**Hand-over after the visit to the regional hospital group**

The group is short of porters at night. It wants a wheeled robot with two arms that fetches supplies, puts them away and carries trays with both hands. It buys by open tender: 300 robots a year, at no more than €60,000 each, hands included.

**Load and reach**
- 6 kg in each hand, 12 kg together. It must keep all its wheels loaded with this held out at full reach in any direction, on floors that fall up to 2 degrees.
- Hands work from the floor to a shelf at 1,700 mm, 250 mm ahead of the base.
- They grip things up to 80 mm wide. The group's own tools must also fit: ISO 9409-1-31.5-4-M5.

**Getting about**
- Doorways are 800 x 2,000 mm, and parking bays 600 mm deep.
- It must move sideways along a counter without turning.
- Thresholds are up to 15 mm. It parks, loaded, on 1 in 12 ramps. Corridor speed is at least 1.5 m/s.
- The repair trolley carries 150 kg.

**Power**
- 48 V, rated 1,500 W, with 8 hours of work between charges.
- The docks are already installed. Their two charging pads are 50 mm apart, 99 mm above the floor.

**Safety and hygiene**
- Patients and visitors are about. After a stop or a power failure, no arm or load may drop.
- A stop button on the robot and a wireless one are both required.
- Arms aside, anything that comes down must leave 120 mm for a foot (ISO 13854).
- Staff wipe it down every day, so no cable may show outside.

The tender scores price first, then how quickly a hospital technician can reach the battery and drives. We are free in how we make it and from whom we buy.

## Design

**What 6 kg at arm's length asks**

From shoulder to the load's centre, between the finger pads, the arm measures 780 mm. The load alone asks 6 × 9.81 × 0.780 = 46 N m of the shoulder. I estimate 27 N m more for the arm itself, so 73 N m in all. The elbow, 496 mm from the pads, sees about 39 N m and the wrist about 14. These three figures size the arms. The base is sized by the same load, trying to tip a robot that must fit a 600 mm bay.

**Reaching the floor without long arms**

With fixed shoulders 1.4 m up, an arm that reaches the floor is about 1.4 m long. The load moment becomes 6 × 9.81 × 1.4 = 82 N m. A torso that bends at the waist reaches down too, but carries its own weight forward with the load. I let the whole chest ride up and down a column instead. The shoulders travel 800 mm, from 1,407 to 607 mm. With the pads 50 mm above the floor and 250 mm ahead of the spread wheels, the arm needs 714 of its 780 mm.

Chest, head, arms and load come to about 48 kg, or 470 N. A 1.27 N m servo on a screw of 10 mm lead gives 1.27 × 2π / 0.010 × 0.88 = 700 N. Two 20 mm profile rails carry the chest on four blocks, 166 mm apart in height. The payload, 1.1 m ahead of them, adds 130 N m, or about 390 N a block.

The column's spine is a 6063 extrusion. At 1.5 m a robot we use 450 m a year, which justifies a die, and it saves weight against welded steel. The seats for rails and screw are milled in one set-up.

**Sideways, over thresholds, on four wheels**

Two driven wheels with castors cannot move sideways. Mecanum wheels can, but their small rollers suit thresholds badly. I choose four 145 mm hub-motor wheels, each steered. Each axle sits 20 mm off its steering axis, so turning a wheel drags the tyre: 0.8 × 294 N × 0.02 m = 4.7 N m at the average wheel load, against 8 N m rated and 20 at the peak.

Four rigid wheels would lose one on a threshold. Springs at each wheel would let the robot sway as the arms move. So the two rear wheels hang on one beam, which rocks ±3 degrees on a 16 mm pin. That lets one wheel stand 18 mm above the plane of the other three.

Steering covers 260 degrees. A torsion cable takes perhaps 360 degrees a metre, so it would need 0.7 m of free length. There is no such room, so each steering axis has a slip ring.

**Standing up with 12 kg held out**

The offset axles pay for themselves here. Tucked in, the wheelbase is 308 mm and the base 457 mm long. Turned half round, the wheels stand 388 mm apart and the length over them is 533 mm. The robot spreads its wheels before it takes a load. The base plate is 12.7 mm steel, about 19 kg placed low (0.195 m² × 12.7 mm × 7,850 kg/m³), where aluminium would save mass that I want to keep.

**Eight axes, six of them from two gear sizes**

The first axis swings the whole shoulder forward by up to 82 degrees. That brings the shoulders from 572 to about 252 mm apart, so both hands can take a tray from straight ahead.

Six joints of each arm are our own modules: strain wave gear, frameless motor, brake, two encoders and drive around a hollow shaft. Buying twelve complete actuators would be simpler, but the price ceiling decides against it. We build 3,600 modules a year from two gear sizes and three motor lengths, with the same drive board and cap in all.

- The larger shoulder gear is rated 64 N m and peaks at 120. It lifts a level arm, which then rests on its brake: 0.8 × 160 = 128 N m.
- The elbow is rated 42 N m, and its brake holds 0.5 × 120 = 60 N m.
- The wrist is too slim for a module, so it takes two bought actuators of 14 N m.

Links are milled. The slim, highly loaded ones are 7075; arm root and forearm are 6061.

**Hands that hold without power**

One 0.7 N m gear motor turns a worm between two wheels of 31 teeth, one for each finger. At 45 % efficiency each finger presses with 0.7 × 31 × 0.45 / 2 / 0.045 = 108 N. With friction of 0.5 the two pads hold 108 N, against the load's 59 N. The worm's lead angle is 4.8 degrees, so it should hold unpowered. Friction exceeds that by only about 1 degree, so the grip motor has a spring-applied brake too. Its 0.05 N m become 1.25 N m at the worm through the motor's 25:1 gear, where the grip pushes back with at most 2 × 108 × 0.045 / 31 = 0.31 N m. The brake makes motor and neck 8 mm longer. The wrist then carries 12.6 N m from the load and about 1.2 from the hand: 13.8 of its 14. The fingers move on parallelograms and open to 96 mm.

**Skins for 300 robots a year**

Large covers are formed from ABS sheet, whose moulds cost far less than injection tools of that size. They need draft and trimmed rims. The small arm, neck and head shells are injection moulded in halves, with 2.5 mm walls. The column covers are folded aluminium sheet. The chest passes the front one on two blades 7 mm wide, through guard slots of 8.4 mm closed by brushes.

**Current, stops and hidden cables**

Two energy chains in the column feed the chest. Their four cables would show in the 8 mm gap between column and chest, so they cross it inside the blades, in slots 5 mm wide, and get their plugs afterwards. From the chest a 4 mm bundle runs through the hollow joints. The stop button and the radio stop open a wired line that alone feeds the arm drives' gates and brakes. The wheels first ramp down, then their supply drops too.

The battery holds 48 V × 18 Ah = 864 Wh. The belly is about 165 mm wide inside between the wheels, so a second 110 mm pack does not fit beside the first.

**Building and opening it**

The spine, with its lift, goes on the base plate. Front wheels, battery, rocker with rear wheels, and electrics follow. Then come carriage and column covers, chest, head and arms, and last the two base covers. These part in line with the column's seam and slide off separately. The battery leaves at the front, once the front base cover and the sensor bracket are off. The lift is greased through a plugged hole at the back.

**Check against the brief**

- *Doorway and bay:* met. 703 mm wide, 1,750 high, 533 deep with wheels spread.
- *Mass:* to be weighed. 120 kg specified; the tally of parts may reach 131, or 136 with more battery, against the trolley's 150.
- *6 kg a hand:* met for lifting. Holding a level arm under power is 1.1 of the shoulder's rating, so it rests on brakes. Elbow (39 of 42 N m) and wrist (13.8 of 14) are too close to call on estimated masses: forearm and hand must be weighed, and lightened if they exceed this.
- *Steady in any direction:* missed. Straight ahead, the worst pose leaves an estimated 65 mm at a height of 798, or 4.7 degrees. With one loaded arm out to the side, a front wheel goes light at about 1 degree. The controller forbids both loaded arms to one side. This is the price of the rocker. A spring-applied lock must hold the beam while the robot stands with a load out to the side, so that all four wheels carry; their loads must be worked out, for both arms and for diagonal reach too.
- *Floor to 1,700 mm:* met. The floor takes 714 of the arm's 780 mm. The shelf, with the pads 50 mm above it, takes √(343² + 448²) = 564.
- *80 mm grip, tool flange:* met, with 96 mm of opening, and four M5 on a 31.5 mm circle round a 20 mm centring bore.
- *Sideways travel:* met, limited to 0.5 m/s.
- *Thresholds:* met for wheel travel. Climbing needs about 13 N m of the 15 N m peak at the average wheel load, or 16 fully loaded, and the rear wheels carry more. The other pair's push adds up to 15 / 0.0725 × 0.0575 = 12 N m a wheel: to be tested.
- *Ramp:* met with the load held close. Two 6 N m brakes hold 165 N, and 148 kg on 1 in 12 pulls 121 N. With 12 kg on level forearms it stands to an estimated 10.5 degrees. With both arms stretched ahead it may tip at 4.7 degrees, and the ramp has 4.8, so the controller bars that pose there.
- *Speed:* met empty or with the load held close: 2 m/s at 5 N m takes 138 W of each 200 W motor. Missed with a load held out, where the controller allows 0.5 m/s, so it draws the load in before a corridor.
- *1,500 W:* missed at full draw. The motor supply alone may draw 30 A, or 1,440 W. The 12 V side adds about 100 W, and the 24 V outlets up to 240. The controller must cap the drives' total current, and the cap be tested.
- *8 hours:* missed. About 7.9 with the arms resting at 110 W, and about 4 with every joint working. It needs 36 Ah: two more packs of 9 Ah in the belly, between front and rear wheels, where their room and a technician's access must be checked. Twice about 4 hours leaves no reserve with every joint working, so the run time must be tested too.
- *Dock pads:* met, 50 mm apart and 99 mm above the floor.
- *Nothing drops:* met by calculation for shoulder and elbow; the brakes of lift, wrists and grip, and the worm, to be tested.
- *Both stops:* button and radio receiver fitted, to be tested. The wireless button itself isn't in the model yet and must be added.
- *Foot room:* met, 125 mm or more under the lowered chest.
- *No cable outside:* missed in two places. Two 3 mm leads show at each wrist, and each hub motor's lead runs down behind its wheel, under the base. Lidded grooves in cradle and tool flange with a small bellows from cuff to cradle, and a channel on each wheel's knuckle must hide them. The front channels would brush the belly, which must be narrower there.
- *Quick access:* to be tested with a technician.
- *Price:* not costed; that must be done against the €60,000 before release. Shared joint modules, formed covers and 6061 where it suffices serve it.

One more weak spot: the shoulder bracket. I estimate 180 MPa and 7 mm of sag at the hand in its worst pose. 7075 yields only at about 500 MPa, but the fatigue life at the root of the bracket's web is still to be worked out, and the web thickened if it falls short. It already fills the room between hood and root shell, so these must then give way. The controller corrects the sag by the cameras.

The model that follows doesn't have the beam's lock, the larger battery, the wireless stop button and the cable covers at wrists and wheels yet. I will not release it without them.

design.py (build123d, millimetres) builds the pieces and their assembly, and ends with product, the parts list, where each made piece names the folder of its shop programs. Its other words: bodies: what moves as one, the first standing still; joins: how the copies of a body hold; joints: a tree, each at 0 in the pose drawn; stops: copies that meet at the end of a range; loops: pins that close a linkage; couples: gears, screws, belts and cables; rolls: how it runs on the floor; cables: drawn only; order: each copy with the way it comes from, and how far; show: about six seconds of the product at work; along: threaded on before the wire is fixed; bends: pressed aside as the other moves; yearly: how many are made in a year; spec: the ratings, loads, sizes and flows of such a product; drives: what moves each axis; tools: tool points with their payload. Part 1 of 6:

FILE: design.py
import math
from bisect import bisect
from collections import defaultdict
from itertools import accumulate
from typing import NamedTuple

from build123d import *


def sin(degrees):
    return math.sin(math.radians(degrees))


def cos(degrees):
    return math.cos(math.radians(degrees))


def tan(degrees):
    return math.tan(math.radians(degrees))


def polar(d, angles, about=(0, 0)):
    return [(about[0] + d / 2 * cos(a), about[1] + d / 2 * sin(a)) for a in angles]


def bolt_circle(d, count, start=0, about=(0, 0)):
    return polar(d, [start + 360 * k / count for k in range(count)], about)


def grid(us, vs):
    return [(u, v) for u in us for v in vs]


def spread(centres, spots):
    return [(x + dx, y + dy) for x, y in centres for dx, dy in spots]


def both(v, about=0):
    return (about - v, about + v)


def rectangle(u0, u1, v0, v1, r=0):
    return [(u0, v0, r), (u1, v0, r), (u1, v1, r), (u0, v1, r)]


def mirrored(half):
    """An outline from its right half, which runs upward."""
    return [*half, *[(-p[0], *p[1:]) for p in reversed(half) if p[0]]]


# ---- Main sizes
HEIGHT = 1750
LIFT_STROKE = 800
SHOULDER_Y = -70  # shoulder line
SHOULDER_Z = 1407
A1_X = 100  # inner shoulder axis
A3_X = 286  # shoulder roll axis
ARM_X = 293  # axis of the hanging arm
ELBOW_Z = 1123
WRIST_Z = 842
SHELL = 2.5  # wall of the moulded shells
COVER = 3  # wall of the formed covers
SHELL_DRAFT = 0.7  # of the shells' ends
SEAM_GAP, RIM_GAP = 0.3, 0.3  # between two half shells, and at the trimmed rim of a formed cover
SHELL_COVE = SHELL / 2  # radius in the shells' inside corners
OVERRUN = 8  # of a shell's room and side windows past its outside
GATE_RELIEF, RELIEF_SKIN = (10, 0.6), 0.9  # length and depth of the room in a shell's rim for the other half's gate, and the skin that hides it
SHELL_PLAY = 0.05  # between a shell and the rim that carries it
SEAM_OFFSET = 8  # from a shell's seam to its screws
LEAD_IN = 0.5  # chamfer at the mouth of a milled seat
EDGE_BREAK = 0.3  # of the cut edges that a hand meets, on pieces too large to tumble
CLEAR = {2.5: 2.7, 3: 3.4, 4: 4.5, 5: 5.5, 6: 6.6, 8: 9}  # clearance holes
PITCH = {2.5: 0.45, 3: 0.5, 4: 0.7, 5: 0.8, 6: 1, 8: 1.25, 12: 1.75}
CAP_HEAD = {2.5: (4.5, 2), 3: (5.5, 2.5), 4: (7, 3), 5: (8.5, 4), 6: (10, 5), 8: (13, 6)}  # ISO 4762: diameter, key
SUNK_HEAD = {3: (6.72, 2), 4: (8.96, 2.5), 8: (17.92, 5)}  # ISO 10642: diameter, key
BUTTON_HEAD = {4: (7.6, 2.2, 2.5)}  # ISO 7380: diameter, height, key
CLIP_REACH, CLIP_LEGS = {4: 10, 5: 10.5}, 2.4  # P-clips, by their cable

# ---- Joint modules. The output face is z = 0 and the motor lies below it
class Module(NamedTuple):
    motor: str  # names the pieces that follow the motor's length
    size: int  # of the strain wave set
    ratio: int
    rated: float  # the less of the set's largest average torque and the motor's rated torque through it
    peak: float
    body: float  # gear housing and output bearing
    output: float  # pitch circle of the output bearing's rollers
    output_circle: float
    output_screws: int  # and as many through the flexspline
    spline: float  # circular spline, h7
    spline_width: float
    tie_circle: float
    cup: float  # pitch diameter of the flexspline
    cup_length: float
    cup_boss: float
    cup_circle: float
    stack: float  # of the motor
    brake: float  # its width
    flange: float
    flange_width: float
    mount_circle: float
    mount_angles: tuple

    @property
    def back(self):  # back of the circular spline
        return -OUTPUT_WIDTH - self.cup_length

    @property
    def seat(self):  # face that sits on the link
        return self.back - self.flange_width

    @property
    def stack_top(self):
        return self.back - MOTOR_WALL - 1 - WINDING

    @property
    def shield(self):  # face between motor housing and end shield
        return self.stack_top - self.stack - WINDING - WINDING_GAP

    @property
    def brake_back(self):
        return self.shield - SHIELD_PLATE - self.brake

    @property
    def board(self):  # the face with the encoder heads
        return self.brake_back - ENCODER_ROOM

    @property
    def end(self):
        return self.board - BOARD_THICKNESS - CAP_DEPTH

    @property
    def mount_spots(self):
        return polar(self.mount_circle, self.mount_angles)

    @property
    def output_spots(self):
        return bolt_circle(self.output_circle, self.output_screws, 180 / self.output_screws)

    @property
    def tie_spots(self):
        return bolt_circle(self.tie_circle, TIES)

    @property
    def cup_spots(self):
        return bolt_circle(self.cup_circle, self.output_screws)

    @property
    def generator_screws(self):  # heads of the set screws: the first over the shaft's flat
        z = self.back + GENERATOR_SCREW
        return [*on("x", SHAFT_FLAT + 4, [(0, z)]), *on("y", (SHAFT_END - SHAFT_PLAY) / 2 + 4, [(0, z)])]

    @property
    def dowel_spot(self):
        return (self.output_circle / 2 + 1.5, 0)


SIZE_17 = Module("17", 17, 120, 24, 54, 62, 42, 28, 6, 60, 6.5, 54, 43.2, 28, 27.2, 19, 8, 10, 75, 6, 68, (0, 60, 120, 180, 240, 300))
LONG_17 = SIZE_17._replace(motor="17 long", rated=42, peak=70, stack=14)
SIZE_20 = Module("20", 20, 160, 64, 120, 72, 50, 36, 8, 70, 7.5, 62, 50.8, 28.5, 32, 24, 20, 14, 76, 9.5, 66, (15, 45, 135, 165, 195, 225, 315, 345))
# The output bearings have the raceways of strain wave units of their size. 6 kg on a level arm tilt size 20 by 84 N m: 2 x 84 / 0.05 + 130 = 3.49 kN, under a third of its static rating
OUTPUT_WIDTH, OUTER_RING_WIDTH, ROLLER, ROLLER_Z = 10, 16.5, 4, -6.5
OUTPUT_SCREW, OUTPUT_THREAD, OUTPUT_COUNTERBORE = 5, 8, 9.6
SPIGOT, SPIGOT_HEIGHT = 16, 2.5  # centres the next link
TIES, TIE_SEAT, CUP_SCREW = 12, -4.2, 5
REGISTER = 1.5  # depth of the registers between the module's pieces
FIT = 0.04  # play in a register
PRESS = 0.02
TUBE_BORE, TUBE_D, TUBE_PLAY, TUBE_STOP = 8.5, 10, 0.02, 1  # ground tube; it is pressed into the output bearing and centres the flexspline
TUBE_SEAL, TUBE_BEARING = (TUBE_D, 14, 3), (TUBE_D, 15, 3)  # in the wave generator's hub; 6700 in the encoder hub
MOTOR_BODY = 60  # pilot in the link
MOTOR_WALL = 6
STATOR_D, STATOR_BORE, WINDING, WINDING_GAP = 50, 35, 4, 2  # the gap leaves 1.1 to the end shield's register
ROTOR_D, ROTOR_BORE = 33.8, 26
SHAFT_BORE, SHAFT_END, SHAFT_PLAY, SHAFT_SHOULDER, SHAFT_TOP = 11, 14, 0.02, 17.5, 13
SHAFT_FLAT, FLAT_LENGTH = 6.5, 4  # from the axis; the flat under the set screw is closed at both ends
ROTOR_BEARING = (15, 24, 5)  # 6802
BEARING_LIP, REAR_BEARING_TOP = 21, 3
WAVE_WASHER = (20.6, 23.6, 0.25, 1)  # bore, outside, sheet, working height; free, it is 1.9 high
GENERATOR_HUB, GENERATOR_SCREW = 16.5, 9.5
CUP_FLOOR, CUP_ROOM = 3.5, 1.8
SHIELD_PLATE, ENCODER_ROOM, BOARD_ROOM = 4, 4, 50
BRAKE_D, BRAKE_BORE, BRAKE_HUB = 47, 28, 19
# From the brake's back: where the encoder hub, the rotor shaft and the 6700 end, and the rings' faces, 1.6 from the board
ENCODER_HUB_TOP, SHAFT_LOW, TUBE_BEARING_Z, RING_FACE = 6, 2.5, -0.8, -2.4
ROTOR_RING, OUTPUT_RING, RING_THICKNESS = (29, 44), (TUBE_D, 24), 1.2  # nonius rings with poles of 2 mm
ROTOR_POLE_PAIRS, OUTPUT_POLE_PAIRS = 32, 16
BOARD_THICKNESS, BOARD_HOLE = 1.6, 7
CAP_DEPTH, CAP_WALL, CAP_HOLE = 5.5, 1, 24
CAP_SPOTS, CAP_THREAD = bolt_circle(55, 3, 90), 10.5
HARNESS, CORE = 4, 1.3  # the arm's bundle of loose cores, and one of them; they lie side by side from the cap's rim or the board's bush to their plugs
LINK_SOCKET, TUBE_SOCKET, SOCKET_DEPTH = (16.3, -3.3), (4.6, 15.5), 9  # on the drive board: one opens toward its rim at +x, the other toward its hole
CLAMP_HALF, CLAMP_GAP, CLAMP_PAD = 11, 2, (3, 18, 1)  # the cap's rim presses the cores on the board through a rubber pad
CAP_WINDOW = (-15, 8.5)  # keeps the cap 2 clear of the motor's and the brake's solder joints
LEAD_SLOT = rectangle(-7.5, 7.5, -27.5, -19, 2.5)  # way of the motor and brake leads, past the brake; the stator is bonded with its leads over it

# ---- Arm. Each link has its origin on its joint; x points away from the body
A1_FACE = -43  # output faces of the modules
A2_FACE = 205 - A1_X
A3_FACE = -47
A4_FACE = 1250 - SHOULDER_Z
A5_FACE = 40
A6_FACE = 962 - ELBOW_Z
ARM_OFFSET = ARM_X - A3_X
LINK_R, ROOT_R, UPPER_R, FOREARM_R, HOOD_NECK_R = 43, 58.5, 52, 43, 35  # round parts of the shells
LINK_SHELL_END, LINK_SEAM, SHOULDER_RING = 87, 0.8, 9  # the seam along the link's front is a groove
HOOD_R, HOOD_INNER, HOOD_DEPTH, HOOD_SLOT = 49, -70, 67, 40.5
ROLL_RANGE, ELBOW_FOLD = (-10, 160), 120
ELBOW_GAP = 53  # from the elbow's axis to the notches
ROOT_ROWS = [(-141, -50, 64, 57, 2), (-130, -51.5, 65.5, ROOT_R, 2), (-96, -51.5, 65.5, ROOT_R, 2), (-60, -55, 61, 57, 2.3), (-30, -52, 57, 55, 3), (46, -46.5, 52, 52, 4.5)]
UPPER_ROWS = [(-50, -52, 52, 43, 6), (15, -52, 52, 43, 6), (45, -50, 52, 43.5, 4.5), (80, -50, 52, 45.5, 2.6), (112, -52, 52, UPPER_R, 2), (126, -52, 52, UPPER_R, 2)]
FOREARM_ROWS = [(-132, -43, 43, FOREARM_R, 2), (-102, -43, 43, FOREARM_R, 2), (-72, -44, 43, 43, 2.3), (-46, -51, 43, 43, 4.2), (-24, -59, 43, 43, 6), (51, -59, 43, 43, 6)]
CUFF_ROWS = [(-18, -42, 42, 43.6, 3), (2, -42.5, 42.5, 44.5, 3), (25, -43, 43, 44.5, 3), (55, -43, 43, 47.5, 3.2), (85, -43, 43, 48.5, 3.2), (114, -43, 43, FOREARM_R, 2), (123, -43, 43, FOREARM_R, 2)]
CUFF_FLAT, TONGUE = 45.2, 31  # the oval face, and the tongue under it
GATES = {"link": 70, "hood": -71, "root": -110, "upper arm": 70, "forearm": -110, "cuff": 70, "neck": 56, "head": 10}  # along the shells' rims
# Each long shell has a second row of screws near its far end
ROOT_LUG_Z, ROOT_LUG_HALF, ROOT_LUGS, ROOT_SIDES, ROOT_SLOPE = -30, 14, (-47.7, 53.4), (-51.8, 56.8), 8
ELBOW_LUG_Z, ELBOW_LUG = -27, 49.2
CREST_Z, CREST_R, TONGUE_SCREW_Z = 14.3, 36.3, 20  # centre and radius of the forearm shell's crest
LINK_RING, ROOT_PLATE, ROOT_RING, UPPER_DISC, ELBOW_RING, FOREARM_RING, CUFF_DISC = 9, 22, 10, 14, 14, 8, 8  # thicknesses
YOKE_FOOT, YOKE_HALF, YOKE_SINK, YOKE_STEP, YOKE_FILLET = 12.5, 24, 5.2, 22, 2.3
SHOULDER_DISC, SHOULDER_CHEEK, ELBOW_CHEEK, ELBOW_SINK = 9, 16, 7.5, 4.2
SHOULDER_WEB, SHOULDER_WEB_HALF, SHOULDER_HUB, SHOULDER_SINK, SHOULDER_RELIEF = (-65, -50), 19, 20, 6.5, (3.2, 3.4)  # the relief's radius and depth
ELBOW_CUP, ELBOW_CUP_X, UPPER_HALF = 71, (26, 43), 27.5  # the rim round the elbow's output bearing, which stiffens the cheek
YOKE_BEARING = (17, 30, 7)  # 6903
YOKE_JOURNAL, YOKE_COUNTERBORE = 49, 9.5
# Wrist actuators: case diameter, length, output diameter and circle, circle of the case's threads, screw
WRIST_SERVO = (56, 58, 36, 26, 36, 3)
SERVO_SPIGOT, SERVO_SPIGOT_HEIGHT = 14, 2  # centres what a bought actuator turns
SERVO_DOWEL_HOLE, SERVO_PIN_HOLE = 2.98, 3.03  # the dowel that clocks it is pressed into the link and slides into the actuator, whose bearing never takes the press
WRIST_MOTOR_Z, WRIST_LEVER = 77, 22.5
FORK_IN, FORK_OUT, FORK_NECK, FORK_WIDTH = 34.5, 40.5, 21, 22
PIVOT_BUSH, PIVOT_SHOULDER = (8, 10, 4.5), 6  # bore, seat and length under its flange; length of the screw in it
CRADLE_D, CRADLE_END, CRADLE_PAD, CRADLE_SLOT, A8_FACE = 62, -35, 33.4, 8.5, 32
ROD_THICKNESS, ROD_WIDTH, ROD_EYE, ROD_PIN, ROD_SHOULDER = 3.8, 8, 11, 6, 4
HAND_PLATE, FLANGE_TOP, FLANGE_FACE = 11, -47.5, -54
FLANGE_SPOTS, FLANGE_DOWEL = bolt_circle(31.5, 4, 45), (31.5 / 2, 0)  # ISO 9409-1-31.5-4-M5

NECK_D, NECK_BORE, NECK_FLOOR, PALM_TOP = 54, 46, 4, -107
PALM_DEPTH, PALM_SLOT, PALM_BRIDGE, PALM_SPIGOT = 36, 14.6, 5, 8
PALM_HALF = [(22, -160, 3), (53, -116, 6), (53, -107, 4), (42, -97, 8), (28, -95, 1), (28, PALM_TOP)]
PALM_PANEL, PALM_PANEL_DEPTH = rectangle(-18, 18, -156, -116, 3.3), 0.8
GRIP_MOTOR = (37, 42, 5, 31)  # diameter, length with its brake, shaft, circle of its threads
WORM_MODULE, WORM_PITCH_D, WHEEL_TEETH, WHEEL_WIDTH, WORM_BACKLASH = 1, 12, 31, 8, 0.25
WORM_LENGTH, WORM_RELIEF, WORM_HUB, WORM_SCREW_Z, WORM_FLAT = 14, 5, (13, 5.5), 14.75, 2
WHEEL_THROAT = 1.2  # how far the teeth rise toward the faces, round the worm
WORM_THRUST, WORM_BUSH, WORM_FOOT = (5, 10, 4), (5, 7, 5), (12, 7)  # the foot, between the cheeks, carries both
KNUCKLE = ((WORM_PITCH_D + WORM_MODULE * WHEEL_TEETH) / 2, -130)  # pivot of the inner links
OUTER_SHIFT = (24, 15)  # from the inner links to the outer ones
FINGER_LINK, LINK_WIDTH, LINK_THICKNESS, DRIVE_PIN = 45, 9, 3.04, 9
FINGER_LENGTH, FINGER_WIDTH, PAD_THICKNESS, FINGER_GAP = 79, 20, 2, 33
FINGER_PIN, PIN_SEAT = 4, 3.98

# ---- Chest. Its shell has x across, y up from the shoulders and z forward from its rim
CHEST_BACK, CHEST_DEPTH, CHEST_DRAFT = 32, 190, 2
CHEST_HALF, CHEST_TOP, CHEST_BOTTOM = 217, 154, -179
BREAST = (103, -105, 61)  # the flat front: half width, lower and upper edge
DOME_CENTRE, DOME_R = -95, 264
RECESS_X, RECESS_HALF = 114, 46
HOOD_ROOM = (203, 38)  # notch in the back plate for the hood of an arm that is swung back
NOTCH_HALF, NOTCH_FLOOR = 43.5, 78
BACK_PLATE, LOWER_SHELF, UPPER_SHELF, WEB = 7.94, 10, 10, 10
FRAME_FRONT, WEB_FRONT = CHEST_BACK - BACK_PLATE, -120
LOWER_SHELF_TOP = SHOULDER_Z + A1_FACE + SIZE_17.seat
UPPER_SHELF_Z = SHOULDER_Z + YOKE_JOURNAL - 1
SHELF_SCREWS_X, WEB_SCREWS_Y, WEB_SCREWS_Z = (-110, -60, 60, 110), (-105, -45, 10), (1345, 1430)
BLADE_X, BLADE_WIDTH, BLADE_WAY, BLADE_Z = 23.5, 7, 5, (1272, 1430)  # the blades stop 26 short of their slots' ends; the cables pass inside them
BLADE_SPOTS, BLADE_CABLE_Z, BLADE_WINDOW = grid(both(BLADE_X), (1280, 1298, 1340, 1394, 1408, 1422)), 1378, 18
HUB_AT, HUB_SPOTS = (-4, 1388), grid([0], both(28))  # distribution block
# ---- Neck and head
NECK_Y, NECK_Z = -68, 1525  # pitch axis
HEAD_SERVO = (46, 38, 32, 23, 32, 3)
NOD_SERVO = (46, 60, *HEAD_SERVO[2:])  # with a brake
PITCH_FACE, NECK_POST, NECK_PLATE, NECK_SHELF, NECK_R = 43, 10, 8, 44, 37
YAW_FACE = NECK_SHELF + NECK_PLATE + HEAD_SERVO[1]
NECK_NOTCH, NECK_NOTCH_Y, YAW_LEAD_Y, YAW_LEAD_Z = 24, 40, 32.5, 61  # the yaw actuator's lead passes behind the bracket's disc, under the shell
NECK_ROWS = [(-37, -42, 42, 37, 6), (8, -42, 42, 37, 5), (24, -40, 40, 37, 3), (43, -NECK_R, NECK_R, NECK_R, 2), (69, -NECK_R, NECK_R, NECK_R, 2)]
POST_SCREWS_Y = both(16, NECK_Y)
HEAD_Z, HEAD_HALF, HEAD_HIGH = 1666, 98, 54
FACE_DEPTH, SKULL_DEPTH = 48, 44
LENSES, LENS_D = grid(both(35), [-7]), 40
GOGGLES = mirrored([(0, -18, 8), (17, -35, 20), (70, -35, 27), (70, 20, 27)])
DEPTH_WINDOW = rectangle(-34, 34, 26, 41, 7.4)
VISOR = 1
HEAD_PLATE, CAMERA_WALL = 6, -22
CAMERA_SPOTS = [*grid(both(20), [-7]), *grid(both(20), [33])]
MICROPHONE_Y = -2

COLUMN_HALF, COLUMN_FRONT, COLUMN_BACK, COLUMN_CORNER, COLUMN_SHEET = 142, 40, 188, 15, 1.52
COLUMN_MID = (COLUMN_FRONT + COLUMN_BACK) / 2
PLATE_Z, PLATE_THICKNESS = 174, 12.7  # base plate
PLATE_TOP = PLATE_Z + PLATE_THICKNESS
FOOT_TOP, SPINE_TOP = 428, 1689
SLOT_WIDTH, SLOT_Z = 20, (445, 1456)
GUARD_HALF, GUARD_SHEET, GUARD_SLOT = 45, 1.9, 8.4  # a black plate behind the slots, whose own slots pass no finger
GUARD_Z, BRUSH_WIDTH, BRUSH_THICKNESS = (FOOT_TOP + 1, SPINE_TOP - 2), 18, 1.6
LAMP_Z, LAMP_LEG, LAMP_WALL = (619, 848), 24, 1.6
COVER_SCREWS_Y, COVER_SCREWS_Z = 8.5, (480, 860, 1230, 1640)
SPINE_FRONT, SPINE_BACK, LEG_X, SPINE_WALL, RAIL_WALL, SPINE_WEB = 92, 170, (55, 110), 4, 8, 6
SPINE_PORTS = grid((-102.5, -62.5, 62.5, 102.5), (SPINE_FRONT + 7.5, SPINE_BACK - 7.5))
SPINE_STOCK, SEAT_X, SEAT_PLAY = 1.5, (26, 52), 0.5  # the seats of rails and screw are milled in one set-up; what is left at +x is their datum shoulder
SEAT_Y = SPINE_BACK - SPINE_WEB - 1
RAIL_X, RAIL_Z, RAIL_LENGTH, RAIL_PITCH, RAIL_WIDTH, RAIL_HEIGHT, BLOCK_HEIGHT = 82.5, 965, 1080, 60, 20, 17.5, 30  # profile rail 20
RAIL_HOLES = [RAIL_PITCH * (k + 0.5) - RAIL_LENGTH / 2 for k in range(RAIL_LENGTH // RAIL_PITCH)]
BLOCKS_Z, BLOCK_SPOTS = (1272, 1438), grid(both(16), both(18))
CARRIAGE_BACK, CARRIAGE_THICKNESS, CARRIAGE_Z = SPINE_FRONT - BLOCK_HEIGHT, 14, (1240, 1470)
SCREW_Y, SCREW_D, SCREW_LEAD, SCREW_JOURNAL = 100, 20, 10, 15
NUT_Z, NUT_BLOCK, NUT_D, NUT_SPOTS = 1335, 30, 39, polar(50, (30, 150, 210, 330))
NUT_BLOCK_SPOTS = grid(both(39), (NUT_Z + 8, NUT_Z + NUT_BLOCK - 8))
NUT_BLOCK_BACK, NUT_FLOAT = 26, 0.6  # the nut finds its place on the screw before its flange is tightened
GREASE_Z, GREASE_SPOTS, GREASE_BLOCK, PLUG_HOLE = 950, grid(both(15), [0]), (44, 24, 9), 20  # at mid stroke, the nipple for nut and rail blocks stands behind a plug in the rear cover
BUFFER, BUFFER_SPOTS = 20, grid(both(42), [-16])
SUPPORT, SUPPORT_SCREWS_X = 24, (-36, 36)
TOP_SUPPORT_Z, LOW_SUPPORT_Z = NUT_Z + NUT_BLOCK + BUFFER, NUT_Z - LIFT_STROKE - BUFFER
FIXED_BEARING, FLOATING_BEARING = (15, 35, 15.9), (15, 35, 14)  # 3202, 62202
SUPPORT_LIP, BEARING_FLOAT = SUPPORT - FIXED_BEARING[2], 1  # the fixed bearing lies flush, under its plate; the other slides in its seat
BEARING_PLATE, BEARING_PLATE_SPOTS = 3.04, bolt_circle(46, 4, 45)
MOTOR_PLATE_Z, MOTOR_PLATE, LIFT_MOTOR_SPOTS = 1462, 16, bolt_circle(70, 4, 45)
COUPLING_SCREWS = grid([11], (5.5, 28.5))
COUPLING_Z = MOTOR_PLATE_Z + MOTOR_PLATE - 52
SLOT_RIB = (7.938, 11.112)  # stock bar behind the strip between the slots
CHAIN, CHAIN_R, CHAIN_X, CHAIN_Z = (20, 10), 38, 121, (880, 1260)  # energy chains: width and height, bend radius, the fixed and the moving end
CHAIN_CABLE, CHAIN_LANES = 4.5, (-5, 0, 5)  # single cores and thin cables lie side by side in the 16 x 7 opening, and bend on 8.4 diameters
CHAIN_ANCHORS, ANCHOR_SPOTS, FIN_WAYS = grid(both(CHAIN_X), CHAIN_Z[:1]), grid(both(6.2), [8]), grid(both(CHAIN_X), [CHAIN_Z[0] + 45])
CHAIN_LEGS_Y = (COLUMN_FRONT + 10 + 2 * CHAIN_R, COLUMN_FRONT + 10)
FIN_Y = both(3, CHAIN_LEGS_Y[0] + CHAIN[1] / 2 + 3)  # the fins that carry the covers stand behind the chains
TOW_AT, TOW_SPOTS = (55, CHAIN_Z[1]), grid([0], (6, 18))
CARRIAGE_HALF, LAMP_X = 107, 137.5
STOP_Z, SWITCH_Z, SWITCH_X, PORTS_Z, PORT_SPOTS = 1150, 1085, 13, 1020, grid(both(58), [0])
TOP_PLATE, LIDAR_CHEEKS, LIDAR_MOUNT_SPOTS = 7.94, (33, 53), grid(both(43), both(16, 128))
# ---- Upper housing: a pod on each side of the column
POD_Z, POD_HEIGHT, POD_POSTS, POD_UNIT_SCREWS, POD_CABLE, POD_GROMMET = 1471, 73, (-138, -112, 112, 138), 82, (152, 1346), 20
GROMMET_SLOT = 19  # from the seam, under the pod: the rear cover comes off and leaves the grommets on their cables

# ---- Base
BASE_HALF = [(200, -228, 40), (230, -222, 15), (270, -182, 15), (279, -160, 30), (279, 160, 30), (270, 182, 15), (230, 222, 15), (200, 228, 40)]
SKIRT_Z, DECK_Z, BASE_DRAFT, DECK_EDGE = 173, 297, 1, 7
FLARE_Z, FLARE_HIGH = 450, 155  # centre and height of the foot's ellipse
FLARE_SIDE, FLARE_BACK = 110, 28  # its run
FOOT_DRAFT, FOOT_COVE = 2, 12  # the foot's front stays behind the chest, which stops 125 or more over the deck: room for a foot or an arm, ISO 13854
TRIM_Z, TRIM_THICKNESS = (258, 269), 2
FRONT, REAR = -1, 1  # the cover parts in line with the column's seam, and each part slides off by itself
BAND_LEADS = {way: (COLUMN_MID + 14 * way, sum(TRIM_Z) / 2) for way in (FRONT, REAR)}  # holes in the side, behind the light band
VENT_Z, VENT_PITCH, VENT_WIDTH, VENT_SLANT, VENT_CORNER, VENT_DEPTH = (229, 253), 25, 6.35, 42, 223, 16
SONAR_Z, SONAR_D, SONAR_PITCH = 196, 16, 28
SIDE_SONARS_Y = {FRONT: (-140, 0), REAR: (140,)}  # they watch the way when the base moves sideways
BELLY_Z, BELLY_NOSE, BELLY_LOBE, BELLY_HALF = 71, 86, 69, 285
NOSE_HALF, NOSE_DEPTH, NOSE_TOP, NOSE_LIP, NOSE_SHELF = 75, 58, 182, 28, (135, 141)
NOSE_SCREWS, BELLY_SCREWS, BELLY_POSTS = grid(both(60), [46]), grid(both(55), [30]), grid(both(255), [0])
DOCK = mirrored([(68, -19, 5), (66, -6, 12), (44, 19, 14)])
DOCK_Z, LIDAR_Z = 104, 151
DOCK_SEAT = 16  # depth of the contact plate's pocket
SKIRT_SCREWS_Y, SKIRT_SCREWS_X = {FRONT: (-110, 95), REAR: (135,)}, {FRONT: (), REAR: both(95)}
STEER_AXIS = {FRONT: (172, -175), REAR: (180, 173)}  # their rings lie close under the skirt's ends; the rear pair has room to rock beside belly and skirt
WHEELS = [(side * x, y) for side in (-1, 1) for x, y in STEER_AXIS.values()]
FRONT_WHEELS, REAR_WHEELS = WHEELS[::2], WHEELS[1::2]
TRAIL = 20  # from each steering axis to its axle: the wheelbase is 308 with the wheels tucked in, and 388 with them turned half round
WHEEL_D, TYRE_WIDTH, HUB_CAP_D, AXLE_D, TREAD_GROOVES = 145, 58, 112, 16, (-15, -5, 5, 15)
SLEW, SLEW_PITCH, SLEW_ROLLER = (35, 95, 15), 66, 6  # bolted crossed roller bearing
SLEW_HOLES, SLEW_CIRCLES, SLEW_TURN, SLEW_COUNTERBORE = 8, (45, 83), 22.5, (8, 4.4)  # the inner ring is tapped M4 right through
SLEW_INNER_SPOTS, SLEW_OUTER_SPOTS = (bolt_circle(d, SLEW_HOLES, SLEW_TURN) for d in SLEW_CIRCLES)
SLEW_WAY = SLEW_PITCH + SLEW_ROLLER + 1
GEAR_SINK, KNUCKLE_PLATE = 8, 10  # gear and knuckle are screwed into it from above and below
SLEW_SINK = 2  # into a bored seat of the plate, which with the bracket's dowels sets the gears' distance
SLEW_Z = PLATE_Z + SLEW_SINK - SLEW[2]
STEER_MODULE, STEER_TEETH, PINION_TEETH, STEER_GEAR_Z, STEER_FACE, STEER_BACKLASH = 1, 72, 18, 190, 8, 0.08
STEER_REACH = STEER_MODULE * (STEER_TEETH + PINION_TEETH) / 2
STEER_HUB = STEER_GEAR_Z - PLATE_Z - SLEW_SINK
STEER_MOTOR_Z, STEER_MOTOR_SPOTS, STEER_FOOT_SPOTS = 211, bolt_circle(35, 4, 45), grid(both(14), [29])
STEER_DOWELS, STEER_DOWEL_Z = grid(both(5.5), [29]), PLATE_TOP - 8
STEER_KEY, STEER_KEYWAY = (2, 16), (2.8, 5)  # DIN 6885: width and length; floors in shaft and hub, from the axis
SLIP_RING, SLIP_SHAFT, SLIP_COLLAR = (42, 56), (6, 10), (16, 2)  # on each steering axis, with the steering motor's pilot and threads; bore and outside of its shaft
STEER_BORE, SLIP_BUSH, SLIP_GRIP = 24, 8, 0.5  # a rubber bush, so long and so tight, turns that shaft from the gear's bore and takes up their offset
CABLE_POST_AT, CABLE_POST = {FRONT: (204.5, -103), REAR: (212.5, 77)}, 70
CABLE_POSTS = [(side * x, y) for side in (-1, 1) for x, y in CABLE_POST_AT.values()]
BATTERY, BATTERY_PAD, BATTERY_BUFFERS = (110, 300, 88), (90, 230, 6), grid(both(40), [135])
TRAY_SHEET, TRAY_HALF, TRAY_FLANGE, TRAY_LENGTH, TRAY_Z = 1.9, 56, 82, 170, 80
TRAY_SPOTS = grid(both(73), both(45))
POWER_BOARD, POWER_BOARD_AT, POWER_BOARD_SPOTS, POWER_BOARD_POST = (120, 100), (0, -115), grid(both(55), both(45)), 10
FUSE_AT = (0, -26)
POWER_PLUGS = {"battery": (-24, -40), "contactor": (0, 20), "12 V": (51, 32), "24 V": (-51, 32), "left": (51, 18), "right": (-51, 18), "lift": (51, 4), "chest": (-51, 4),
               "clamp": (-51, -10), "hub": (34, 44), "stop loop": (13, 44), "coil": (-1, 44)}
SMALL_UNITS = {"Converter 24 V": (-95, 25), "Converter 12 V": (95, 25), "Braking clamp": (-97, -146), "Sensor hub": (97, -146)}
CONTACTORS, RELAY_AT, WHEEL_DRIVES = grid([0], (-35, 12)), (0, 62), grid(both(195), [0])
SMALL_UNIT_SPOTS, CONTACTOR_SPOTS, WHEEL_DRIVE_SPOTS = grid(both(44), [0]), grid(both(29), [0]), grid(both(62), [0])

# ---- Rocker: both rear wheel modules hang on one beam, which swings on a pin behind the spine, so that all four wheels keep their load
ROCKER_Y, ROCKER_Z, ROCKER_SWING = 200, 213, 3
BEAM_Y, BEAM_TOP, BEAM_END, BEAM_HUB = both(11, ROCKER_Y), 238, 226, (30, 31)  # the hub's diameter and length
BEAM_HUB_Y = (BEAM_Y[1] - BEAM_HUB[1], BEAM_Y[1])
BEAM_FEET, BEAM_HEEL, BEAM_CORNER, BEAM_BEVEL = (36, 60), 106, 5, 8  # a foot stands on each side of a steering gear; the heels land on the base plate at the ends of the swing
BEAM_SPOTS, BEAM_DOWELS = grid(both(48), [ROCKER_Y - STEER_AXIS[REAR][1]]), grid(both(55), [21])  # these and the next two from the steering axis
WHEEL_PLATE_HALF = [(24, -83, 6), (24, -48, 8), (51, -21, 15), (51, 3, 8), (BEAM_FEET[1], 12, 3), (BEAM_FEET[1], 30, 1), (45, 44, 8), (20, 49.5, 20)]
WHEEL_BAY = [(29, -88, 11), (29, -50, 7), (56, -23, 20), (56, 1, 7), (115, 60), (-67, 60), (-67, 12, 8), (-56, 1, 7), (-56, -23, 20), (-29, -50, 7), (-29, -88, 11)]
ROCKER_PIN, ROCKER_PIN_SEAT, ROCKER_SET_SCREW, ROCKER_END_PLAY = (16, 50), 16.02, (0, 217.5), 0.2
ROCKER_BUSH = (18, 11, 24, 1)  # ISO 3547: seat and the length in it, flange and its thickness
CLEVIS_Y, CLEVIS_HALF, CLEVIS_FLOOR, CLEVIS_CHEEK, CLEVIS_TOP = (SPINE_BACK + 1, 223), 48, 10, 16, 232
CLEVIS_SPOTS, CLEVIS_DOWELS = grid((*both(29), *both(41)), [186]), grid(both(35), [176])
ROCKER_BUFFERS, ROCKER_BUFFER_D, BUFFER_SQUEEZE = grid(both(90), [ROCKER_Y]), 25, 0.5  # they centre and damp the beam
ROCKER_DOWEL_HOLE = 4.2  # in beam and clevis

A1_RANGE, PITCH_RANGE, TWIST_RANGE, ELBOW_RANGE = (-14, 82), (-170, 170), (-170, 170), (-36, ELBOW_FOLD)
A7_RANGE, A8_RANGE, GRIP_RANGE = (-40, 40), (-90, 90), (-21.4, 45)
ARMS_RAISED = {"shoulder pitch": 35, "elbow": 55}  # hanging arms would meet the base as the lift goes down
NOD_RANGE, YAW_RANGE, STEER_RANGE = (-20, 86), (-90, 90), (-45, 215)  # a wheel turns half round by swinging its axle outboard


# ---------------------------------------------------------------- Sketches and features
CUT, KEEP = Mode.SUBTRACT, Mode.INTERSECT
AXES = {"x": (1, 0, 0), "y": (0, 1, 0), "z": (0, 0, 1)}
CENTRE = ((0, 0),)
RISING = (Align.CENTER, Align.CENTER, Align.MIN)
FLIP = Rot(0, 180, 0)


def plane_at(axis, at):
    """The sketch plane across an axis: (y, z) across x, (x, z) across y, (x, y) across z."""
    return {"x": Plane.YZ.offset(at), "y": Plane.XZ.offset(-at), "z": Plane.XY.offset(at)}[axis]


def outline(corners, plane=Plane.XY):
    """A sketch through corners (u, v) or (u, v, radius)."""
    points, bends = [Vector(c[0], c[1]) for c in corners], []
    for k, (corner, p) in enumerate(zip(corners, points)):
        r = corner[2] if len(corner) > 2 else 0
        back, on = (points[k - 1] - p).normalized(), (points[(k + 1) % len(points)] - p).normalized()
        half = back.get_angle(on) / 2
        bends.append((p + back * (r / tan(half)), p + (back + on).normalized() * (r / sin(half) - r), p + on * (r / tan(half))) if r else (p,))
    edges = []
    for bend, following in zip(bends, bends[1:] + bends[:1]):
        if len(bend) == 3:
            edges.append(Edge.make_three_point_arc(*bend))
        if (following[0] - bend[-1]).length > 1e-6:
            edges.append(Edge.make_line(bend[-1], following[0]))
    return plane * Face(Wire(edges))


def pad(axis, a, b, corners, mode=Mode.ADD):
    """Extrudes an outline along an axis from a to b."""
    extrude(outline(corners, plane_at(axis, a)), amount=b - a, dir=AXES[axis], mode=mode)


def block(x0, x1, y0, y1, z0, z1, mode=Mode.ADD):
    pad("z", z0, z1, rectangle(x0, x1, y0, y1), mode)


def boss(axis, a, b, d, spots=CENTRE, mode=Mode.ADD):
    """Cylinders along an axis from a to b."""
    with Locations(plane_at(axis, (a + b) / 2)), Locations(*spots):
        Cylinder(d / 2, abs(b - a), mode=mode)


def holes(axis, a, b, d, spots=CENTRE):
    boss(axis, a, b, d, spots, CUT)


def turned(corners, mode=Mode.ADD):
    """Revolves a profile of (radius, z) about z."""
    revolve(outline(corners, Plane.XZ), Axis.Z, mode=mode)


def ring(bore, d, z0, z1, mode=Mode.ADD):
    turned(rectangle(bore / 2, d / 2, z0, z1), mode)


def aim(origin, z, x=None):
    """A place whose z points the given way."""
    return Plane(origin=origin, z_dir=z, x_dir=x).location


def on(axis, at, spots, way=1):
    """Places on a face across an axis, looking along it (way 1) or against it."""
    return [aim(plane_at(axis, at).from_local_coords(s), Vector(AXES[axis]) * way) for s in spots]


def holes_at(places, d, depth):
    with Locations(*places):
        Cylinder(d / 2, depth, align=(Align.CENTER, Align.CENTER, Align.MAX), mode=CUT)


def seats(places, d, depth):
    """Fitting bores, each with a lead-in at its place."""
    with BuildPart() as tool:
        turned([(0, 0), (d / 2 + LEAD_IN, 0), (d / 2, -LEAD_IN), (d / 2, -depth), (0, -depth)])
    with Locations(*places):
        add(tool.part, mode=CUT)


def countersinks(places, size, depth):
    """Holes for ISO 10642 screws, whose heads lie flush at the places."""
    head, hole = SUNK_HEAD[size][0] / 2, CLEAR[size] / 2
    with BuildPart() as tool:
        turned([(0, 0.5), (head + 0.5, 0.5), (hole, hole - head), (hole, -depth), (0, -depth)])
    with Locations(*places):
        add(tool.part, mode=CUT)


def seam_screws(radius, frame):
    """Four radial places round the frame's z, two on each side of the seam, which lies in its x-z plane."""
    a = round(math.degrees(math.asin(SEAM_OFFSET / radius)))
    return [frame * aim((radius * cos(t), radius * sin(t), 0), (cos(t), sin(t), 0)) for t in (a, 180 - a, 180 + a, -a)]


def shell_rim(radius):
    """Diameter of the rim that carries a round shell."""
    return 2 * (radius - SHELL - SHELL_PLAY)


def gear_outline(module, teeth, backlash, shift=0):
    """Involute teeth of 20 degrees, the first on +x. Shifted teeth are shortened, to keep their tips."""
    pitch = module * teeth / 2
    base, tip, root = pitch * cos(20), pitch + module + 0.6 * shift, pitch - 1.25 * module + shift
    unrolled = lambda r: math.degrees(math.sqrt(max((r / base) ** 2 - 1, 0)) - math.acos(min(base / r, 1)))
    half = lambda r: 90 / teeth + math.degrees((shift * tan(20) - backlash / 2) / pitch) + unrolled(pitch) - unrolled(r)
    at = lambda r, a: (r * cos(a), r * sin(a))
    edges, radii = [], (root, pitch - 0.1 * module + 0.8 * shift, tip)
    for a in (360 * k / teeth for k in range(teeth)):
        up, down = [at(r, a - half(r)) for r in radii], [at(r, a + half(r)) for r in reversed(radii)]
        edges += [Edge.make_three_point_arc(*up), Edge.make_line(up[-1], down[0]), Edge.make_three_point_arc(*down),
                  Edge.make_line(down[-1], at(root, a + 360 / teeth - half(root)))]
    return Face(Wire(edges))


# ---------------------------------------------------------------- Sculpted half shells: along x, parted at z = 0
def section(x, y0, y1, high, n, lean):
    """Half an oval across x, its top leaning toward +x. n: 2 an ellipse, 6 nearly square; full ones close in for draft."""
    y, half, slope = (y0 + y1) / 2, (y1 - y0) / 2, tan(min(2 * (n - 2), 1.2))
    turns = [k * 180 / 400 for k in range(401)]
    rise = [abs(sin(t)) ** (2 / n) if 0 < k < 400 else 0 for k, t in enumerate(turns)]
    fine = [Vector(x + lean * high * r, y + (half - min(slope * high, 0.6 * half) * r) * math.copysign(abs(cos(t)) ** (2 / n), cos(t)), high * r) for t, r in zip(turns, rise)]
    run = [0, *accumulate((b - a).length for a, b in zip(fine, fine[1:]))]
    spots = [(bisect(run, s := run[-1] * k / 16) - 1, s) for k in range(1, 16)]
    points = [fine[0], *(fine[i] + (fine[i + 1] - fine[i]) * ((s - run[i]) / (run[i + 1] - run[i])) for i, s in spots), fine[-1]]
    ways = [Vector(lean * way, -slope, way).normalized() * (run[-1] / 16) for way in (1, -1)]
    return Wire([Edge.make_spline(points, ways, parameters=list(range(17)), scale=False), Edge.make_line(points[-1], points[0])])


def barrel_end(row, depth, about):
    """Rows that close an end as a barrel about y or z."""
    x, y0, y1, high, n = row
    y, rows = (y0 + y1) / 2, []
    for f in (0.12, 0.2, 0.3, 0.4, 0.5, 0.6, 0.7, 0.8, 0.87, 0.93, 0.97, 0.99, 1):
        fy, fz = (1 - (1 - f) ** 3 * 0.12, f) if about == "y" else (f, 1 - (1 - f) ** 6 * 0.4)
        rows.append((x + depth * (1 - math.sqrt(1 - f * f)), y + (y0 - y) * fy, y + (y1 - y) * fy, high * fz, n))
    return rows


def even(rows, count=30):
    """Rows at even steps, on curves that pass through the given ones and never overshoot them."""
    steps = [math.hypot(b[0] - a[0], max(abs(v - u) for u, v in zip(a[1:4], b[1:4]))) for a, b in zip(rows, rows[1:])]
    rates = [[(v - u) / h for u, v in zip(a, b)] for a, b, h in zip(rows, rows[1:], steps)]
    slopes = [rates[0], *([2 * p * q / (p + q) if p * q > 0 else 0 for p, q in zip(a, b)] for a, b in zip(rates, rates[1:])), rates[-1]]
    out = []
    for i in range(count):
        s, k = i * sum(steps) / (count - 1), 0
        while k < len(steps) - 1 and s > steps[k]:
            s, k = s - steps[k], k + 1
        t, h = s / steps[k], steps[k]
        out.append([(1 + 2 * t) * (1 - t) ** 2 * a + t * (1 - t) ** 2 * h * p + t * t * (3 - 2 * t) * b + t * t * (t - 1) * h * q
                    for a, b, p, q in zip(rows[k], rows[k + 1], slopes[k], slopes[k + 1])])
    return out


def half_body(rows, wall=0, start=None, end=None):
    """A smooth solid through rows (x, y0, y1, height, n). With wall: the room inside it, which runs on past an open end."""
    rows = [(x, y0 + wall, y1 - wall, high - wall, n) for x, y0, y1, high, n in rows]
    for way, how in ((1, start), (-1, end)):
        first, rest = (rows[0], rows[1:]) if way > 0 else (rows[-1], rows[-2::-1])
        first = (first[0] + way * (wall if how else -OVERRUN * bool(wall)), *first[1:])
        rows = ((barrel_end(first, way * (how[0] - wall), how[1]) if how else [first]) + rest)[::way]
    rows = even(rows)
    return Solid.make_loft([section(*row, tan(SHELL_DRAFT) * (1 - 2 * (row[0] - rows[0][0]) / (rows[-1][0] - rows[0][0]))) for row in rows])


class Form(NamedTuple):
    """A moulded shell: its outside, the room in it, the x of the gate on its +y rim, openings that the core forms, recesses and windows that the cavity forms, and its screws."""
    outside: Solid
    room: Solid
    gate: float
    openings: tuple = ()
    recesses: tuple = ()
    screws: tuple = ()
    mate: tuple = (1, -1)  # how x and y of the other half run in this one

    def rim(self, x, side):
        """The y of the outside at the seam."""
        return side * max(side * p.Y for p, _ in self.outside.find_intersection_points(Axis((x, 0, SEAM_GAP), (0, 1, 0))))


def coved(room):
    """The room in a shell with its creases rounded, but for those at the parting and round the open end."""
    room = room.solid()
    mouth = room.faces().filter_by(GeomType.PLANE).filter_by(lambda face: abs(face.normal_at().X) > 0.99).sort_by(SortBy.AREA)[-1]

    def crease(edge):
        normals = [face.normal_at(edge @ 0.5) for face in room.faces() if edge in face.edges()]
        return (edge @ 0.5).Z > SEAM_GAP and edge not in mouth.edges() and normals[0].get_angle(normals[-1]) > 30
    return room.fillet(SHELL_COVE, room.edges().filter_by(crease))


def solid_pad(axis, a, b, corners):
    with BuildPart() as tool:
        pad(axis, a, b, corners)
    return tool.part

def solid_boss(axis, a, b, d, spot=(0, 0)):
    with BuildPart() as tool:
        boss(axis, a, b, d, [spot])
    return tool.part


def gate_relief(form, other_hand=False):
    """Takes the vestige of the other half's gate, so that the seam closes."""
    x, side, (length, depth) = form.gate * form.mate[0], form.mate[1] * (-1 if other_hand else 1), GATE_RELIEF
    rim = form.rim(x, side)
    return solid_pad("z", -1, SEAM_GAP / 2 + depth, rectangle(*both(length / 2, x), rim - side * 2 * SHELL, rim - side * RELIEF_SKIN, 1))


def half_shell(form, other_hand=False):
    with BuildPart() as shell:
        add(form.outside)
        for tool in (form.room, *form.openings, *form.recesses):
            add(tool, mode=CUT)
        split(bisect_by=plane_at("z", SEAM_GAP / 2), keep=Keep.TOP)
        add(gate_relief(form, other_hand), mode=CUT)
        countersinks(form.screws, 3, SHELL + 3)
        if other_hand:
            mirror(about=Plane.XZ, mode=Mode.REPLACE)
    return shell.part


def in_half(places, along=(0, 0, 1)):
    """Those of a link's screws that hold its rear half shell, in the frame of that shell."""
    return [aim((0, 0, 0), (0, 1, 0), along).inverse() * place for place in places if place.position.Y > 0]


# ---------------------------------------------------------------- Standard parts
def key_socket(top, key, depth):
    pad("z", top - depth, top, bolt_circle(key / cos(30), 6), CUT)


def make_cap_screw(d, length):
    head, key = CAP_HEAD[d]
    with BuildPart() as screw:
        turned([(0, -length), (d / 2, -length), (d / 2, 0), (head / 2, 0), (head / 2, d), (0, d)])
        key_socket(d, key, 0.55 * d)
    return screw.part


def make_sunk_screw(d, length):
    head, key = SUNK_HEAD[d]
    with BuildPart() as screw:
        turned([(0, -length), (d / 2, -length), (d / 2, (d - head) / 2), (head / 2, 0), (0, 0)])
        key_socket(0, key, 0.4 * d)
    return screw.part


def make_button_screw(d, length):
    head, high, key = BUTTON_HEAD[d]
    with BuildPart() as screw:
        turned([(0, -length), (d / 2, -length), (d / 2, 0), (head / 2, 0), (head / 2, 0.15 * high), (0.4 * head, 0.6 * high), (0.22 * head, high), (0, high)])
        key_socket(high, key, 0.6 * high)
    return screw.part


def make_set_screw(d, length):
    with BuildPart() as screw:
        boss("z", -length, 0, d)
        key_socket(0, d / 2, 0.4 * length)
    return screw.part


def make_shoulder_screw(d, shoulder, thread, length, head, high):
    with BuildPart() as screw:
        turned([(0, -shoulder - length), (thread / 2, -shoulder - length), (thread / 2, -shoulder), (d / 2, -shoulder), (d / 2, 0), (head / 2, 0), (head / 2, high), (0, high)])
        key_socket(high, d / 2, 0.7 * high)
    return screw.part


def make_dowel(d, length):
    with BuildPart() as pin:
        boss("z", 0, length, d)
        chamfer(pin.edges().filter_by(GeomType.CIRCLE), 0.08 * d)
    return pin.part


def make_hex_nut(d, flats, high, flange=0):
    with BuildPart() as nut:
        pad("z", 0, high, bolt_circle(flats / cos(30), 6))
        if flange:
            turned([(0, 0), (flange / 2, 0), (flange / 2, 0.15 * d), (0.45 * flats, 0.3 * d), (0, 0.3 * d)])
        holes("z", 0, high, d)
    return nut.part


def make_sleeve(bore, d, length, flare=0):
    with BuildPart() as sleeve:
        turned([(bore / 2, 0, flare), (d / 2, 0), (d / 2, length), (bore / 2, length, flare)])
    return sleeve.part


def make_grommet(hole, bore, panel):
    with BuildPart() as grommet:
        b, h, r = bore / 2, hole / 2, hole / 2 + 2
        turned([(b, 2, 0.8), (r, 2, 1.5), (r, 0), (h, 0), (h, -panel), (r, -panel), (r, -panel - 2, 1.5), (b, -panel - 2, 0.8)])
    return grommet.part


def make_cable_clip(d):
    """Its screw is on z, and the cable runs along y."""
    eye = [(CLIP_REACH[d], (d + CLIP_LEGS) / 2)]
    with BuildPart() as clip:
        pad("z", 0, CLIP_LEGS, [(-5, -5, 4), (CLIP_REACH[d], -5), (CLIP_REACH[d], 5), (-5, 5, 4)])
        boss("y", -5, 5, d + CLIP_LEGS, eye)
        holes("y", -5, 5, d, eye)
        holes("z", 0, CLIP_LEGS, 4.4)
    return clip.part


def make_standoff(d, flats, length, stud):
    """Male and female, its stud below z = 0."""
    with BuildPart() as post:
        pad("z", 0, length, bolt_circle(flats / cos(30), 6))
        boss("z", -stud, 0, d)
        holes("z", length - min(length - 2, 2.5 * d), length, d)
    return post.part


def make_wave_washer():
    bore, d, sheet, high = WAVE_WASHER
    wave = (high - sheet) / 2
    rim = lambda r: Edge.make_spline([(r * cos(a), r * sin(a), wave + wave * cos(3 * a)) for a in range(0, 360, 10)], periodic=True)
    with BuildPart() as washer:
        extrude(Face.make_surface_from_curves(rim(bore / 2), rim(d / 2)), sheet, dir=(0, 0, 1))
    return washer.part


def make_shaft_seal():
    """Its open side, with the lip, faces the grease at +z."""
    r, out, width = (TUBE_SEAL[0] - TUBE_PLAY) / 2, TUBE_SEAL[1] / 2 + 0.04, TUBE_SEAL[2]
    with BuildPart() as seal:
        turned([(r + 0.4, 0), (out - 0.3, 0), (out, 0.3), (out, width), (out - 0.7, width), (out - 0.7, 1), (r + 0.9, 1), (r + 0.7, width - 0.3), (r, width - 0.8)])
    return seal.part


def make_bearing_ring(bore, d, width, inner):
    r, ridge, mid = bore / 2 + 0.16 * (d - bore) + 0.05 * (not inner), 0.08 * (d - bore), width / 2
    side = (bore if inner else d) / 2
    with BuildPart() as race:
        turned([(side, 0), (r, 0), (r, mid - ridge), (r + ridge, mid), (r, mid + ridge), (r, width), (side, width)])
    return race.part


def tapped(size, axis, a, b, spots, male=False, pitch=None):
    """The threads of a bought unit."""
    ends = lambda at: [[round(v, 3) for v in plane_at(axis, at).from_local_coords(s)] for s in spots]
    return [{"male": male, "d": size, "pitch": pitch or PITCH[size], "from": p, "to": q} for p, q in zip(ends(a), ends(b))]


# ---------------------------------------------------------------- Joint modules
def raceway(m, play=0):
    """Upward between the rings."""
    r, half = m.output / 2 + play, ROLLER * cos(45)
    return [(r, -OUTPUT_WIDTH), (r, ROLLER_Z - half), (r + half, ROLLER_Z), (r, ROLLER_Z + half)]


def make_output_bearing_outer(m):
    r, seal, room, register, low = m.body / 2, m.output / 2 + 2.2, m.cup / 2 + CUP_ROOM, (m.tie_circle - 4.6) / 2, -OUTER_RING_WIDTH
    with BuildPart() as race:
        turned([*raceway(m, 0.1), (m.output / 2 + 0.1, -1.3), (seal, -1.3), (seal, -1), (r, -1), (r, low), (register, low), (register, low + REGISTER + 0.2),
                (room, low + REGISTER + 0.2), (room, -OUTPUT_WIDTH)])
        holes("z", low, 0, CLEAR[3], m.tie_spots)
        holes("z", TIE_SEAT, 0, 5.8, m.tie_spots)
    return race.part


def make_output_bearing_inner(m):
    r, s, seat = m.output / 2, SPIGOT / 2 - FIT / 2, TUBE_D / 2
    with BuildPart() as race:
        turned([(seat + 0.3, -OUTPUT_WIDTH), *raceway(m), (r, 0), (s, 0), (s, SPIGOT_HEIGHT - 0.5), (s - 0.5, SPIGOT_HEIGHT), (seat + 1.5, SPIGOT_HEIGHT),
                (TUBE_BORE / 2, 0), (TUBE_BORE / 2, -TUBE_STOP), (seat, -TUBE_STOP), (seat, 0.3 - OUTPUT_WIDTH)])
        holes("z", -OUTPUT_THREAD, 0, OUTPUT_SCREW, m.output_spots)
        holes("z", -4, 0, 3, [m.dowel_spot])
        holes("z", -OUTPUT_WIDTH, 7.5 - OUTPUT_WIDTH, CUP_SCREW, m.cup_spots)
    return race.part


def make_circular_spline(m):
    with BuildPart() as spline:
        ring(m.cup + 0.1, m.spline, m.back, m.back + m.spline_width)
        holes("z", m.back, 0, CLEAR[3], m.tie_spots)
    return spline.part


def make_flexspline(m):
    r, top, b = m.cup / 2 - 0.15, -OUTPUT_WIDTH, m.cup_boss / 2
    with BuildPart() as cup:
        turned([(TUBE_D / 2, top), (b, top), (b, top - 1), (r, top - 1, 2), (r, m.back + 0.3), (r - 0.6, m.back + 0.3), (r - 0.6, top - 1.6, 1.4), (b, top - 1.6),
                (b, top - CUP_FLOOR), (TUBE_D / 2, top - CUP_FLOOR)])
        holes("z", top - CUP_FLOOR, top, CLEAR[CUP_SCREW], m.cup_spots)
    return cup.part


def make_wave_generator(m):
    r, low = m.cup / 2 - 0.85, m.back + 0.5
    with BuildPart() as plug:
        turned([(SHAFT_END / 2, low), (r, low), (r, m.back + m.spline_width), (r - 1.5, m.back + m.spline_width), (r - 1.5, low + 2), (r - 4.5, low + 2),
                (r - 4.5, m.back + m.spline_width), (11, m.back + m.spline_width), (11, m.back + GENERATOR_HUB), (SHAFT_END / 2, m.back + GENERATOR_HUB)])
        for axis in "xy":
            holes(axis, 0, 11, 3, [(0, m.back + GENERATOR_SCREW)])
    return plug.part


def make_stator(m):
    r0, r1, top, low = STATOR_BORE / 2, STATOR_D / 2, m.stack_top, m.stack_top - m.stack
    with BuildPart() as stator:
        ring(STATOR_BORE, STATOR_D, low, top)
        for z, way in ((top, 1), (low, -1)):  # end windings
            turned([(r0 + 1.3, z), (r1 - 1.6, z), (r1 - 1.6, z + way * WINDING, 1.2), (r0 + 1.3, z + way * WINDING, 1.2)])
    return stator.part


def make_rotor(m):
    with BuildPart() as rotor:
        ring(ROTOR_BORE, ROTOR_D, m.stack_top - m.stack - 2, m.stack_top + 2)
    return rotor.part


def make_brake_body(m):
    with BuildPart() as brake:
        ring(BRAKE_BORE, BRAKE_D, -SHIELD_PLATE - m.brake, -SHIELD_PLATE)
        holes("z", -SHIELD_PLATE - 3.6, -SHIELD_PLATE - 1.4, 41)  # room of the friction disc
    return brake.part


def make_brake_disc(m):
    low, top = ENCODER_HUB_TOP - SHIELD_PLATE - m.brake, -SHIELD_PLATE - 0.5
    with BuildPart() as disc:
        ring(SHAFT_END, BRAKE_HUB, low, top)
        ring(SHAFT_END, 40, -SHIELD_PLATE - 3.5, -SHIELD_PLATE - 1.5)
        block(SHAFT_FLAT + 0.03, 8, -4, 4, low, top)  # flat in the bore
    return disc.part


def make_encoder_hub():
    """Bonded on the rotor shaft against the brake disc: it carries the rotor's ring, and the bearing of the tube's free end."""
    bore, seat, shoulder = SHAFT_END / 2 + 0.01, TUBE_BEARING[1] / 2 + 0.015, TUBE_BEARING_Z + TUBE_BEARING[2]
    body, pilot, room, back = BRAKE_BORE / 2 - 0.5, ROTOR_RING[0] / 2 - 0.015, OUTPUT_RING[1] / 2 + 0.5, RING_FACE + RING_THICKNESS
    with BuildPart() as hub:
        turned([(bore + 0.3, ENCODER_HUB_TOP), (BRAKE_HUB / 2, ENCODER_HUB_TOP), (body, 2), (body, -0.3), (pilot + 3, -0.3), (pilot + 3, back), (pilot, back), (pilot, RING_FACE + 0.5),
                (pilot - 0.3, RING_FACE + 0.2), (room, RING_FACE + 0.2), (room, TUBE_BEARING_Z), (seat + 0.3, TUBE_BEARING_Z), (seat, TUBE_BEARING_Z + 0.3), (seat, shoulder),
                (bore, shoulder), (bore, ENCODER_HUB_TOP - 0.3)])
    return hub.part


def make_rotor_encoder_ring():
    with BuildPart() as wheel:
        ring(*ROTOR_RING, RING_FACE, RING_FACE + RING_THICKNESS)
    return wheel.part


def make_output_encoder_ring():
    with BuildPart() as wheel:
        ring(*OUTPUT_RING, RING_FACE, RING_FACE + RING_THICKNESS)
        ring(TUBE_D, TUBE_D + 1.5, RING_FACE, TUBE_BEARING_Z)  # stops on the bearing's inner ring
    return wheel.part


def make_gear_housing(m):
    r, bore, top, low = m.body / 2, m.cup / 2 + CUP_ROOM, -OUTER_RING_WIDTH, m.back + m.spline_width
    nose, seat = (m.tie_circle - 4.6 - FIT) / 2, (m.spline + FIT) / 2
    with BuildPart() as housing:
        turned([(bore, top + REGISTER), (nose - 0.3, top + REGISTER), (nose, top + REGISTER - 0.3), (nose, top), (r, top), (r, low - REGISTER),
                (seat + 0.3, low - REGISTER), (seat, low - REGISTER + 0.3), (seat, low), (bore, low)])
        holes("z", low, top, CLEAR[3], m.tie_spots)
    return housing.part


def make_motor_housing(m):
    f, r, seat, stator = m.flange / 2, (MOTOR_BODY - FIT) / 2, (m.spline + FIT) / 2, STATOR_D / 2 + 0.025
    lip, bearing, wall = BEARING_LIP / 2, ROTOR_BEARING[1] / 2, m.back - MOTOR_WALL
    with BuildPart() as housing:
        turned([(lip, m.back), (seat, m.back), (seat, m.back + REGISTER - 0.3), (seat + 0.3, m.back + REGISTER), (f, m.back + REGISTER), (f, m.seat), (r, m.seat),
                (r, m.shield + 0.5), (r - 0.5, m.shield), (stator + 0.3, m.shield), (stator, m.shield + 0.3), (stator, m.stack_top), (stator - 0.8, m.stack_top),
                (stator - 0.8, wall), (bearing + 0.3, wall), (bearing, wall + 0.3), (bearing, wall + ROTOR_BEARING[2]), (lip, wall + ROTOR_BEARING[2])])
        holes("z", m.back - 8, m.back, 3, m.tie_spots)
        holes("z", m.seat, m.back + REGISTER, 3 if m.size == 20 else CLEAR[3], m.mount_spots)
        holes("z", m.shield, m.shield + CAP_THREAD, 2.5, CAP_SPOTS)
    return housing.part


def shaft_flats(m):
    """For the wave generator's set screw, and for the brake's disc."""
    return [both(FLAT_LENGTH / 2, m.back + GENERATOR_SCREW), (m.brake_back + SHAFT_LOW, m.shield - SHIELD_PLATE - 0.5)]
